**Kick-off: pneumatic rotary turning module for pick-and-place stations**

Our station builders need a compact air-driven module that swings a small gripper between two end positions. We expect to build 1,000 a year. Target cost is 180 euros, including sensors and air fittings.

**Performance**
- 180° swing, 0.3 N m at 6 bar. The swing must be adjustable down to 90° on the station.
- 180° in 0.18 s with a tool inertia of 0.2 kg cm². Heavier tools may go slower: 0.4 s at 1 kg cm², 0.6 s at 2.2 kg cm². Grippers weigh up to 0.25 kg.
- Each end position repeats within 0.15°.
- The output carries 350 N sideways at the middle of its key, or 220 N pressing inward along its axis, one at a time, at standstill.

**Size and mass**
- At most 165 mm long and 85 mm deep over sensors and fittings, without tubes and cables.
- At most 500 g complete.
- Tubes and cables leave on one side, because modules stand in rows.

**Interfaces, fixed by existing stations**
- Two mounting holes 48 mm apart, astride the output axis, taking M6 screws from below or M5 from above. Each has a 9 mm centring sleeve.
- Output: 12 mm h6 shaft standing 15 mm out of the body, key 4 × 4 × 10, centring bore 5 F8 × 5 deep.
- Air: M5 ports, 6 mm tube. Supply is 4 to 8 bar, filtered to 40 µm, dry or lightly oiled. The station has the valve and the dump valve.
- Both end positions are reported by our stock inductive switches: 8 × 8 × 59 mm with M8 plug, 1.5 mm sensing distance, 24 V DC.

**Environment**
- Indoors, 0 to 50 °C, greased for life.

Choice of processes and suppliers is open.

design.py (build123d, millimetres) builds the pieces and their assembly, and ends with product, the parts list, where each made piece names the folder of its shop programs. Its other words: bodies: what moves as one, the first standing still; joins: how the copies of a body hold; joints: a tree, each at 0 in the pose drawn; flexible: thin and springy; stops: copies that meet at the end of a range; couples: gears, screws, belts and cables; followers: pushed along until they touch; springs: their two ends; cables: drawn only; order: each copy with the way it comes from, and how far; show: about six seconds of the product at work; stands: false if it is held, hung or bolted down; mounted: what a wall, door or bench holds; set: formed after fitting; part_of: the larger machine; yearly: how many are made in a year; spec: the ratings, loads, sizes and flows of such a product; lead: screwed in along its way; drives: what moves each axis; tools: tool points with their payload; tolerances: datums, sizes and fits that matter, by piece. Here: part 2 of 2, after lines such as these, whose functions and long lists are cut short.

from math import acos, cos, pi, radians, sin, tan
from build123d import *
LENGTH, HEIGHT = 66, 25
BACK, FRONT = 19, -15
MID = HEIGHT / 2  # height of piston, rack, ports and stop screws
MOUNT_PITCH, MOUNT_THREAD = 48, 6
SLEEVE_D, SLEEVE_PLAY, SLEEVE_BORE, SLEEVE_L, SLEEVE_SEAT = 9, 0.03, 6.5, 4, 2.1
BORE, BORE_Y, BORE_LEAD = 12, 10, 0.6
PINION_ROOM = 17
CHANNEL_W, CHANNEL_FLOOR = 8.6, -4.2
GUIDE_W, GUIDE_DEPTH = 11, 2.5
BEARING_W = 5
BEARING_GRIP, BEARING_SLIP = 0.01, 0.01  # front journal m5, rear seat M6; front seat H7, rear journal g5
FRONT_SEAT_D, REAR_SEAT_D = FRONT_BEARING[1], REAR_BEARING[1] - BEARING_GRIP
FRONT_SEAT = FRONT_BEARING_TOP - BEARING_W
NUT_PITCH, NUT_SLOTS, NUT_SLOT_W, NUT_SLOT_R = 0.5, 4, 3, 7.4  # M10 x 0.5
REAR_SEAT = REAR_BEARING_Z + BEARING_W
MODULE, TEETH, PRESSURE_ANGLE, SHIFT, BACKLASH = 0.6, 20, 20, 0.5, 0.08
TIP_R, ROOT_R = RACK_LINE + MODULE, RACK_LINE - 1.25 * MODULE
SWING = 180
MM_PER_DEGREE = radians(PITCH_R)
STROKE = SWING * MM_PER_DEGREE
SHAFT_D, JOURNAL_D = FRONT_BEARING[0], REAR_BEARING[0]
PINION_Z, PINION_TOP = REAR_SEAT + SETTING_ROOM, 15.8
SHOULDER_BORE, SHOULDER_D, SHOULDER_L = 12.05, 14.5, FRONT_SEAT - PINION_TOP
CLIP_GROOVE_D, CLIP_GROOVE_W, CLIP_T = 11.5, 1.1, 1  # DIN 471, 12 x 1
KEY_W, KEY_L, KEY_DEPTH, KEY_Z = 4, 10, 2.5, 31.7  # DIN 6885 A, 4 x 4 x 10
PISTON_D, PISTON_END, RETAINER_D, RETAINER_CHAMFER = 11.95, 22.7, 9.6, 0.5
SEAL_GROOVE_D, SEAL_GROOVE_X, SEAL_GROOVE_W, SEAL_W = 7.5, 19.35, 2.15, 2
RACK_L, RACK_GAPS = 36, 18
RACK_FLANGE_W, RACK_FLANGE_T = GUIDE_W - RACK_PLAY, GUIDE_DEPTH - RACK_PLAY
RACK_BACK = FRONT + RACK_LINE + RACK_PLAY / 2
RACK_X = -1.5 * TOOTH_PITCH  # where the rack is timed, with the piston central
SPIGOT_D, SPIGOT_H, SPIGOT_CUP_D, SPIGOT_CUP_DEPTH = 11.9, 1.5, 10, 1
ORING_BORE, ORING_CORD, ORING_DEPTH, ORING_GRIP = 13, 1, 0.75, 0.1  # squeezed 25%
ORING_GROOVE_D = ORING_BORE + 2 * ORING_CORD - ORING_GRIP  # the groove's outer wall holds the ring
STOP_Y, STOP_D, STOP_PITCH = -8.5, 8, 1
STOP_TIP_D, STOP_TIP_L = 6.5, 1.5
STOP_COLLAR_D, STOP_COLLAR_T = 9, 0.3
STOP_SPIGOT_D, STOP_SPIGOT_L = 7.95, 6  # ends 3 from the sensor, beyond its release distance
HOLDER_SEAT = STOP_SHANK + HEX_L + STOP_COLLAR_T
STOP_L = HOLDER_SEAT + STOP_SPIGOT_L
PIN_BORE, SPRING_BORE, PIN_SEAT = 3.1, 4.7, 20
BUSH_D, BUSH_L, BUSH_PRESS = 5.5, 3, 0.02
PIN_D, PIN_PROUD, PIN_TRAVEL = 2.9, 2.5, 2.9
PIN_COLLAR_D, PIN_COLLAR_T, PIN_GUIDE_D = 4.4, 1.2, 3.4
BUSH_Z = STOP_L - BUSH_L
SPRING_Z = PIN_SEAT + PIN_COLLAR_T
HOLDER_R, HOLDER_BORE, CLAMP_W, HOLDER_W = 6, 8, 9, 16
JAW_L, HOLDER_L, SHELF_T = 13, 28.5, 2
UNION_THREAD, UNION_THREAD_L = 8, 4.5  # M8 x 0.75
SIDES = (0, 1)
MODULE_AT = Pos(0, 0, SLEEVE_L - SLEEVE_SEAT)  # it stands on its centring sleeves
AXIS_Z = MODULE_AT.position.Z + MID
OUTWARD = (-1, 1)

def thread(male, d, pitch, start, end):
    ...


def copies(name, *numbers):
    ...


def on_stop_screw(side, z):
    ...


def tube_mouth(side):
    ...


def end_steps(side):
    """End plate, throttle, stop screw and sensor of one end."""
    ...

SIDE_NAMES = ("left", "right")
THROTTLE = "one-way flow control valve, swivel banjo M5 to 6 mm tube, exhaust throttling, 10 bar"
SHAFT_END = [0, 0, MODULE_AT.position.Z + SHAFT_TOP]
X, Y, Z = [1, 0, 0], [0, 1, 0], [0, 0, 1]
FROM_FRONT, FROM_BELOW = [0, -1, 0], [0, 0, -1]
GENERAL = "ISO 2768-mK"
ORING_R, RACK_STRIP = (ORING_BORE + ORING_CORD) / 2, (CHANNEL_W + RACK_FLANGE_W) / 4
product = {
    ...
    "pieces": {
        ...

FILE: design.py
        "Throttle union nut": {"bought": THROTTLE, "material": "brass", "finish": "nickel", "grams": 5,
                               "threads": [thread(False, UNION_THREAD, 0.75, (0, 0, 0), (0, 0, UNION_THREAD_L + 1.5))]},
    },
    # Stop screws, lock nuts, holders and throttles are set by hand and locked; they stand in the frame as set
    "bodies": {
        "frame": ["Housing-1"],
        "shaft": ["Pinion shaft-1", "Shoulder ring-1", "Front bearing inner ring-1", "Rear bearing inner ring-1", "Cover disc-1", "Circlip-1", "Key-1",
                  "Front shim-1", "Rear shim-1", "Spacer-1", "Tab washer-1", "Shaft nut-1"],
        "piston": ["Piston-1", "Piston seal-1", "Piston seal-2"],
        "stop rack": ["Stop rack-1"],
        "left pin": ["Sensing pin-1"],
        "right pin": ["Sensing pin-2"],
    },
    "joins": [
        ["Front bearing inner ring-1", "Pinion shaft-1", "press"],
        ["Rear bearing outer ring-1", "Housing-1", "press"],
        ["Key-1", "Pinion shaft-1", "press"],
        ["Circlip-1", "Pinion shaft-1", "snap"],
        *[[f"Pin bush-{n}", f"Stop screw-{n}", "press"] for n in (1, 2)],
        *[[f"Sensor holder-{n}", f"Stop screw-{n}", "clamp"] for n in (1, 2)],
        # The sleeves lie loose in their recesses until the station's plate shuts them in
        *[["Housing-1", f"Centring sleeve-{n}", "rests"] for n in (1, 2)],
    ],
    "joints": [
        {"name": "swing", "type": "hinge", "on": "frame", "moves": "shaft", "at": [0, 0, AXIS_Z], "axis": Z, "range": [-SWING / 2, SWING / 2]},
        {"name": "piston", "type": "slide", "on": "frame", "moves": "piston", "at": [0, BORE_Y, AXIS_Z], "axis": X, "range": [-STROKE / 2, STROKE / 2]},
        {"name": "stop rack", "type": "slide", "on": "frame", "moves": "stop rack", "at": [RACK_X, STOP_Y, AXIS_Z], "axis": X, "range": [-STROKE / 2, STROKE / 2]},
        *[{"name": f"{SIDE_NAMES[s]} pin", "type": "slide", "on": "frame", "moves": f"{SIDE_NAMES[s]} pin", "at": on_stop_screw(s, PIN_SEAT),
           "axis": [OUTWARD[s], 0, 0], "range": [0, PIN_TRAVEL]} for s in SIDES],
    ],
    "couples": [
        {"follows": "piston", "drive": "swing", "ratio": -MM_PER_DEGREE, "between": ["Piston-1", "Pinion shaft-1"]},
        {"follows": "stop rack", "drive": "swing", "ratio": MM_PER_DEGREE, "between": ["Stop rack-1", "Pinion shaft-1"]},
    ],
    "followers": [{"joint": f"{SIDE_NAMES[s]} pin", "between": [f"Sensing pin-{s + 1}", "Stop rack-1"], "toward": -1} for s in SIDES],
    "springs": [{"copy": f"Pin spring-{s + 1}", "from": ["frame", on_stop_screw(s, BUSH_Z)], "to": [f"{SIDE_NAMES[s]} pin", on_stop_screw(s, SPRING_Z)]} for s in SIDES],
    "stops": [{"joint": "swing", "at": OUTWARD[s] * SWING / 2, "between": ["Stop rack-1", f"Stop screw-{s + 1}"]} for s in SIDES],
    # The 12 mm bore gives 68 N at 6 bar, and 50 N after friction: 0.3 N m on the 6 mm pitch radius.
    # The peak is that at 8 bar, 0.4 N m. At 105 mm/s the shaft swings 180 degrees in 0.18 s.
    # The stops are undamped, and take 3 mJ: 515 N on the teeth, 420 MPa at their roots, 330 N on the rear bearing.
    # So the throttles are set to the load: 180 degrees in 0.18 s up to 0.2 kg cm2, in 0.4 s at 1 kg cm2, in 0.6 s at 2.2 kg cm2.
    "drives": [{"joint": "piston", "by": ["Housing-1", "Piston-1"], "rated": 50, "peak": 67, "speed": 105}],
    "tools": [{"on": "Pinion shaft-1", "at": SHAFT_END, "payload_kg": 0.25}],
    # Air: 4 to 8 bar from the station's 5/2 valve, through one throttle at each end; the station's dump valve is the stop.
    # Sensors: 24 V DC (10 to 30), 200 mA each at most, from the station's inputs, to the M8 plug of each sensor.
    # The module has no wire of its own: tubes and cables end at the union nuts and the plugs.
    "cables": [],
    # Greased for life with 1.5 g of lithium soap grease, NLGI 2, that suits NBR: the cylinder, the piston and its seals,
    # both meshes, the rack's guide and its track on the cover, the O-rings in their grooves, and the sensing pins.
    # The air is filtered to 40 microns, and is dry or oiled with ISO VG 10.
    # The M3 screws of cover and end plates go in at 1.2 N m, with medium thread lock.
    "order": [
        {"put": ["Housing-1"]},
        {"group": "piston", "steps": [
            {"put": ["Piston-1"]},
            *[{"put": [f"Piston seal-{s + 1}"], "from": [OUTWARD[s], 0, 0], "travel": 6} for s in SIDES]]},
        {"put": ["@piston"], "from": X, "travel": 60},
        {"group": "shaft", "steps": [
            {"put": ["Pinion shaft-1"]},
            {"put": ["Shoulder ring-1"], "from": Z, "travel": 26},
            # Pressed by its inner ring until it stops; the shim is then chosen, 0.1 to 0.5 thick, to leave the circlip under 0.05 of play.
            {"put": ["Front bearing inner ring-1", "Front bearing outer ring-1"], "from": Z, "travel": 24},
            {"put": ["Front shim-1"], "from": Z, "travel": 20},
            {"put": ["Cover disc-1"], "from": Z, "travel": 20},
            {"put": ["Circlip-1"], "from": Z, "travel": 18}]},
        {"put": ["@shaft"], "from": Z, "travel": 28},
        # Pressed by its outer ring until it seats.
        {"put": ["Rear bearing inner ring-1", "Rear bearing outer ring-1"], "from": FROM_BELOW, "travel": 12},
        *[{"put": [f"{name}-1"], "from": FROM_BELOW, "travel": 8} for name in ("Rear shim", "Spacer", "Tab washer")],
        # A face socket sets the nut to 0.1 N m (70 N on the bearings) and backs it to the next tab, 18 degrees at most.
        # A 1 mm blade goes down behind that tab, and pushes it into the slot.
        {"put": ["Shaft nut-1"], "from": FROM_BELOW, "travel": 4, "lead": NUT_PITCH, "at": [0, 0, 0]},
        {"put": ["Stop rack-1"], "from": FROM_FRONT, "travel": 14},
        {"put": ["Stop cover-1"], "from": FROM_FRONT, "travel": 15},
        {"put": copies("Cover screw", 1, 2, 3, 4), "from": FROM_FRONT, "travel": 12},
        *[{"put": [f"Cover plug-{s + 1}"], "from": [OUTWARD[s], 0, 0], "travel": 20} for s in SIDES],
        *end_steps(0),
        *end_steps(1),
        # Leak test of each side, in its end position: from 6 bar, 0.1 bar in 10 s at most.
        {"put": ["Key-1"], "from": X, "travel": 6},
        {"put": copies("Centring sleeve", 1, 2), "from": FROM_BELOW, "travel": 5},
    ],
    "show": [
        {"move": {"swing": SWING / 2}, "seconds": 0.8},
        {"move": {"swing": SWING / 2}, "seconds": 0.4},
        {"move": {"swing": -SWING / 2}, "seconds": 1.2},
        {"move": {"swing": -SWING / 2}, "seconds": 0.4},
        {"move": {"swing": SWING / 2}, "seconds": 1.2},
        {"move": {"swing": -SWING / 2}, "seconds": 1.2},
        {"move": {"swing": 0}, "seconds": 0.8},
    ],
    "tolerances": {
        "Housing": {"general": GENERAL, "datums": [[LENGTH / 4, FRONT / 2, 0], [REAR_SEAT_D / 2, 0, REAR_SEAT - BEARING_W / 2], [LENGTH / 4, FRONT, HEIGHT - 2]], "features": [
            {"at": [MOUNT_PITCH / 2, BORE_Y + BORE / 2, MID], "size": "H7", "position": 0.05, "ra": 0.4},
            {"at": [FRONT_SEAT_D / 2, 0, FRONT_SEAT + BEARING_W / 2], "size": "H7", "position": 0.02, "ra": 0.8},
            {"at": [REAR_SEAT_D / 2, 0, REAR_SEAT - BEARING_W / 2], "size": "JS6", "ra": 0.8},
            *[{"at": [PINION_ROOM / 2 + 0.5, 0, z], "place": 0.05} for z in (REAR_SEAT, FRONT_SEAT)],
            *[{"at": [way * (MOUNT_PITCH + SLEEVE_D) / 2, 0, SLEEVE_SEAT / 2], "size": "H7", "position": 0.02} for way in OUTWARD],
            {"at": [LENGTH / 4, FRONT, HEIGHT - 2], "place": 0.02},
            *[{"at": [0, FRONT + GUIDE_DEPTH, MID + way * (CHANNEL_W + GUIDE_W) / 4], "place": 0.02} for way in OUTWARD],
            *[{"at": [0, FRONT + GUIDE_DEPTH / 2, MID + way * GUIDE_W / 2], "place": 0.02} for way in OUTWARD],
            *[{"at": [way * LENGTH / 2, BORE_Y + ORING_R, MID], "place": 0.05, "ra": 0.8} for way in OUTWARD]]},
        "Centring sleeve": {"general": GENERAL, "features": [{"at": [(SLEEVE_D - SLEEVE_PLAY) / 2, 0, SLEEVE_L / 2], "size": "js7"}]},
        "Pinion shaft": {"general": GENERAL, "datums": [[TIP_R - MODULE, 0, PINION_TOP], [-(SHAFT_D + BEARING_GRIP) / 2, 0, FRONT_SEAT + BEARING_W / 2]], "features": [
            {"at": [-(JOURNAL_D - BEARING_SLIP) / 2, 0, REAR_SEAT - BEARING_W / 2], "size": "js5", "position": 0.02, "ra": 0.4},
            {"at": [-(SHAFT_D + BEARING_GRIP) / 2, 0, FRONT_SEAT + BEARING_W / 2], "size": "js5", "ra": 0.4},
            {"at": [-SHAFT_D / 2, 0, KEY_Z], "size": "h6", "ra": 0.8},
            {"at": [TIP_R - MODULE, 0, PINION_Z], "place": 0.05},
            {"at": [(CLIP_GROOVE_D + SHAFT_D) / 4, 0, HEIGHT + CLIP_T], "place": 0.03}]},
        "Shoulder ring": {"general": GENERAL, "datums": [[SHOULDER_BORE / 2 + 0.5, 0, 0]], "features": [
            {"at": [SHOULDER_BORE / 2, 0, SHOULDER_L / 2], "size": "H8"},
            {"at": [SHOULDER_BORE / 2 + 0.5, 0, SHOULDER_L], "place": 0.02}]},
        # The teeth of piston and stop rack are cut from the face that guides them: gauged over a 1 mm pin, the reference line lies within 0.02.
        "Piston": {"general": GENERAL, "datums": [[0, PISTON_D / 2, 0]], "features": [
            {"at": [0, PISTON_D / 2, 0], "size": "js6", "ra": 0.4},
            *[{"at": [way * (SEAL_GROOVE_X + SEAL_W / 2), SEAL_GROOVE_D / 2, 0], "size": "h9", "ra": 1.6} for way in OUTWARD]]},
        "Stop rack": {"general": GENERAL, "datums": [[RACK_L / 4, RACK_BACK, RACK_STRIP]], "features": [
            *[{"at": [0, RACK_BACK + RACK_FLANGE_T, way * RACK_STRIP], "place": 0.02} for way in OUTWARD],
            *[{"at": [0, RACK_BACK + RACK_FLANGE_T / 2, way * RACK_FLANGE_W / 2], "place": 0.01} for way in OUTWARD]]},
        "End plate": {"general": GENERAL, "datums": [[0, 0, 0], [-SPIGOT_H / 2, BORE_Y + SPIGOT_D / 2, 0]], "features": [
            {"at": [-SPIGOT_H / 2, BORE_Y + SPIGOT_D / 2, 0], "size": "h9"},
            {"at": [ORING_DEPTH / 2, BORE_Y + ORING_GROOVE_D / 2, 0], "size": "JS10"},
            {"at": [ORING_DEPTH, BORE_Y + ORING_R, 0], "place": 0.03, "ra": 0.8}]},
        "Stop screw": {"general": GENERAL, "datums": [[(PIN_BORE + STOP_TIP_D) / 4, 0, 0]], "features": [
            {"at": [BUSH_D / 2, 0, BUSH_Z + BUSH_L / 2], "size": "JS6"},
            {"at": [STOP_SPIGOT_D / 2, 0, HOLDER_SEAT + STOP_SPIGOT_L / 2], "size": "h9"},
            {"at": [(SPRING_BORE + BUSH_D) / 4, 0, BUSH_Z], "place": 0.05},
            {"at": [(STOP_SPIGOT_D + STOP_COLLAR_D) / 4, 0, HOLDER_SEAT], "place": 0.05}]},
        "Sensing pin": {"general": GENERAL, "datums": [[0, 0, -PIN_PROUD]], "features": [
            *[{"at": [PIN_D / 2, 0, z], "size": "h10"} for z in (PIN_SEAT / 2, BUSH_Z)],
            {"at": [(PIN_D + PIN_GUIDE_D) / 4, 0, BUSH_Z - PIN_TRAVEL], "place": 0.05},
            {"at": [0, 0, STOP_L], "place": 0.05}]},
        "Pin bush": {"general": GENERAL, "features": [{"at": [(BUSH_D + BUSH_PRESS) / 2, 0, BUSH_L / 2], "size": "js6"}]},
        "Sensor holder": {"general": GENERAL, "datums": [[0, -HOLDER_R + 1, 0], [CLAMP_W / 2, -HOLDER_BORE / 2, 0]], "features": [
            {"at": [CLAMP_W / 2, -HOLDER_BORE / 2, 0], "size": "H8"},
            {"at": [CLAMP_W - 0.1, JAW_L / 2, -1], "place": 0.1}]},
    },
    "stands": False,
    "mounted": ["Housing-1"],
    "spec": {
        "grams": 420,
        "size": [149.1, None, None],
        "volts": 24,
        "celsius": [0, 50],
        "mates": [["Housing-1", "M6"], ["Housing-1", "holes 48"], ["End plate-1", "M5"], ["End plate-2", "M5"]],
        "work": [{"drive": "piston", "by": "fluid", "out": "swing", "travel": SWING, "newtons": 300, "rated": 68}],
        "loads": [
            {"on": "Pinion shaft-1", "newtons": 350, "way": Y, "at": [0, 0, MODULE_AT.position.Z + KEY_Z]},
            {"on": "Pinion shaft-1", "newtons": 220, "way": FROM_BELOW, "at": SHAFT_END},
            {"joint": "swing", "newton_metres": 0.4},
            {"joint": "swing", "newton_metres": 3.1},  # the blow of 3 mJ at a stop
            {"in": "Housing-1", "bar": 8},
        ],
        "flows": [{"of": "air", "bar": 8, "in": tube_mouth(s), "out": [OUTWARD[s] * (LENGTH / 2 - 5), BORE_Y, AXIS_Z], "bore": 2} for s in SIDES],
    },
}
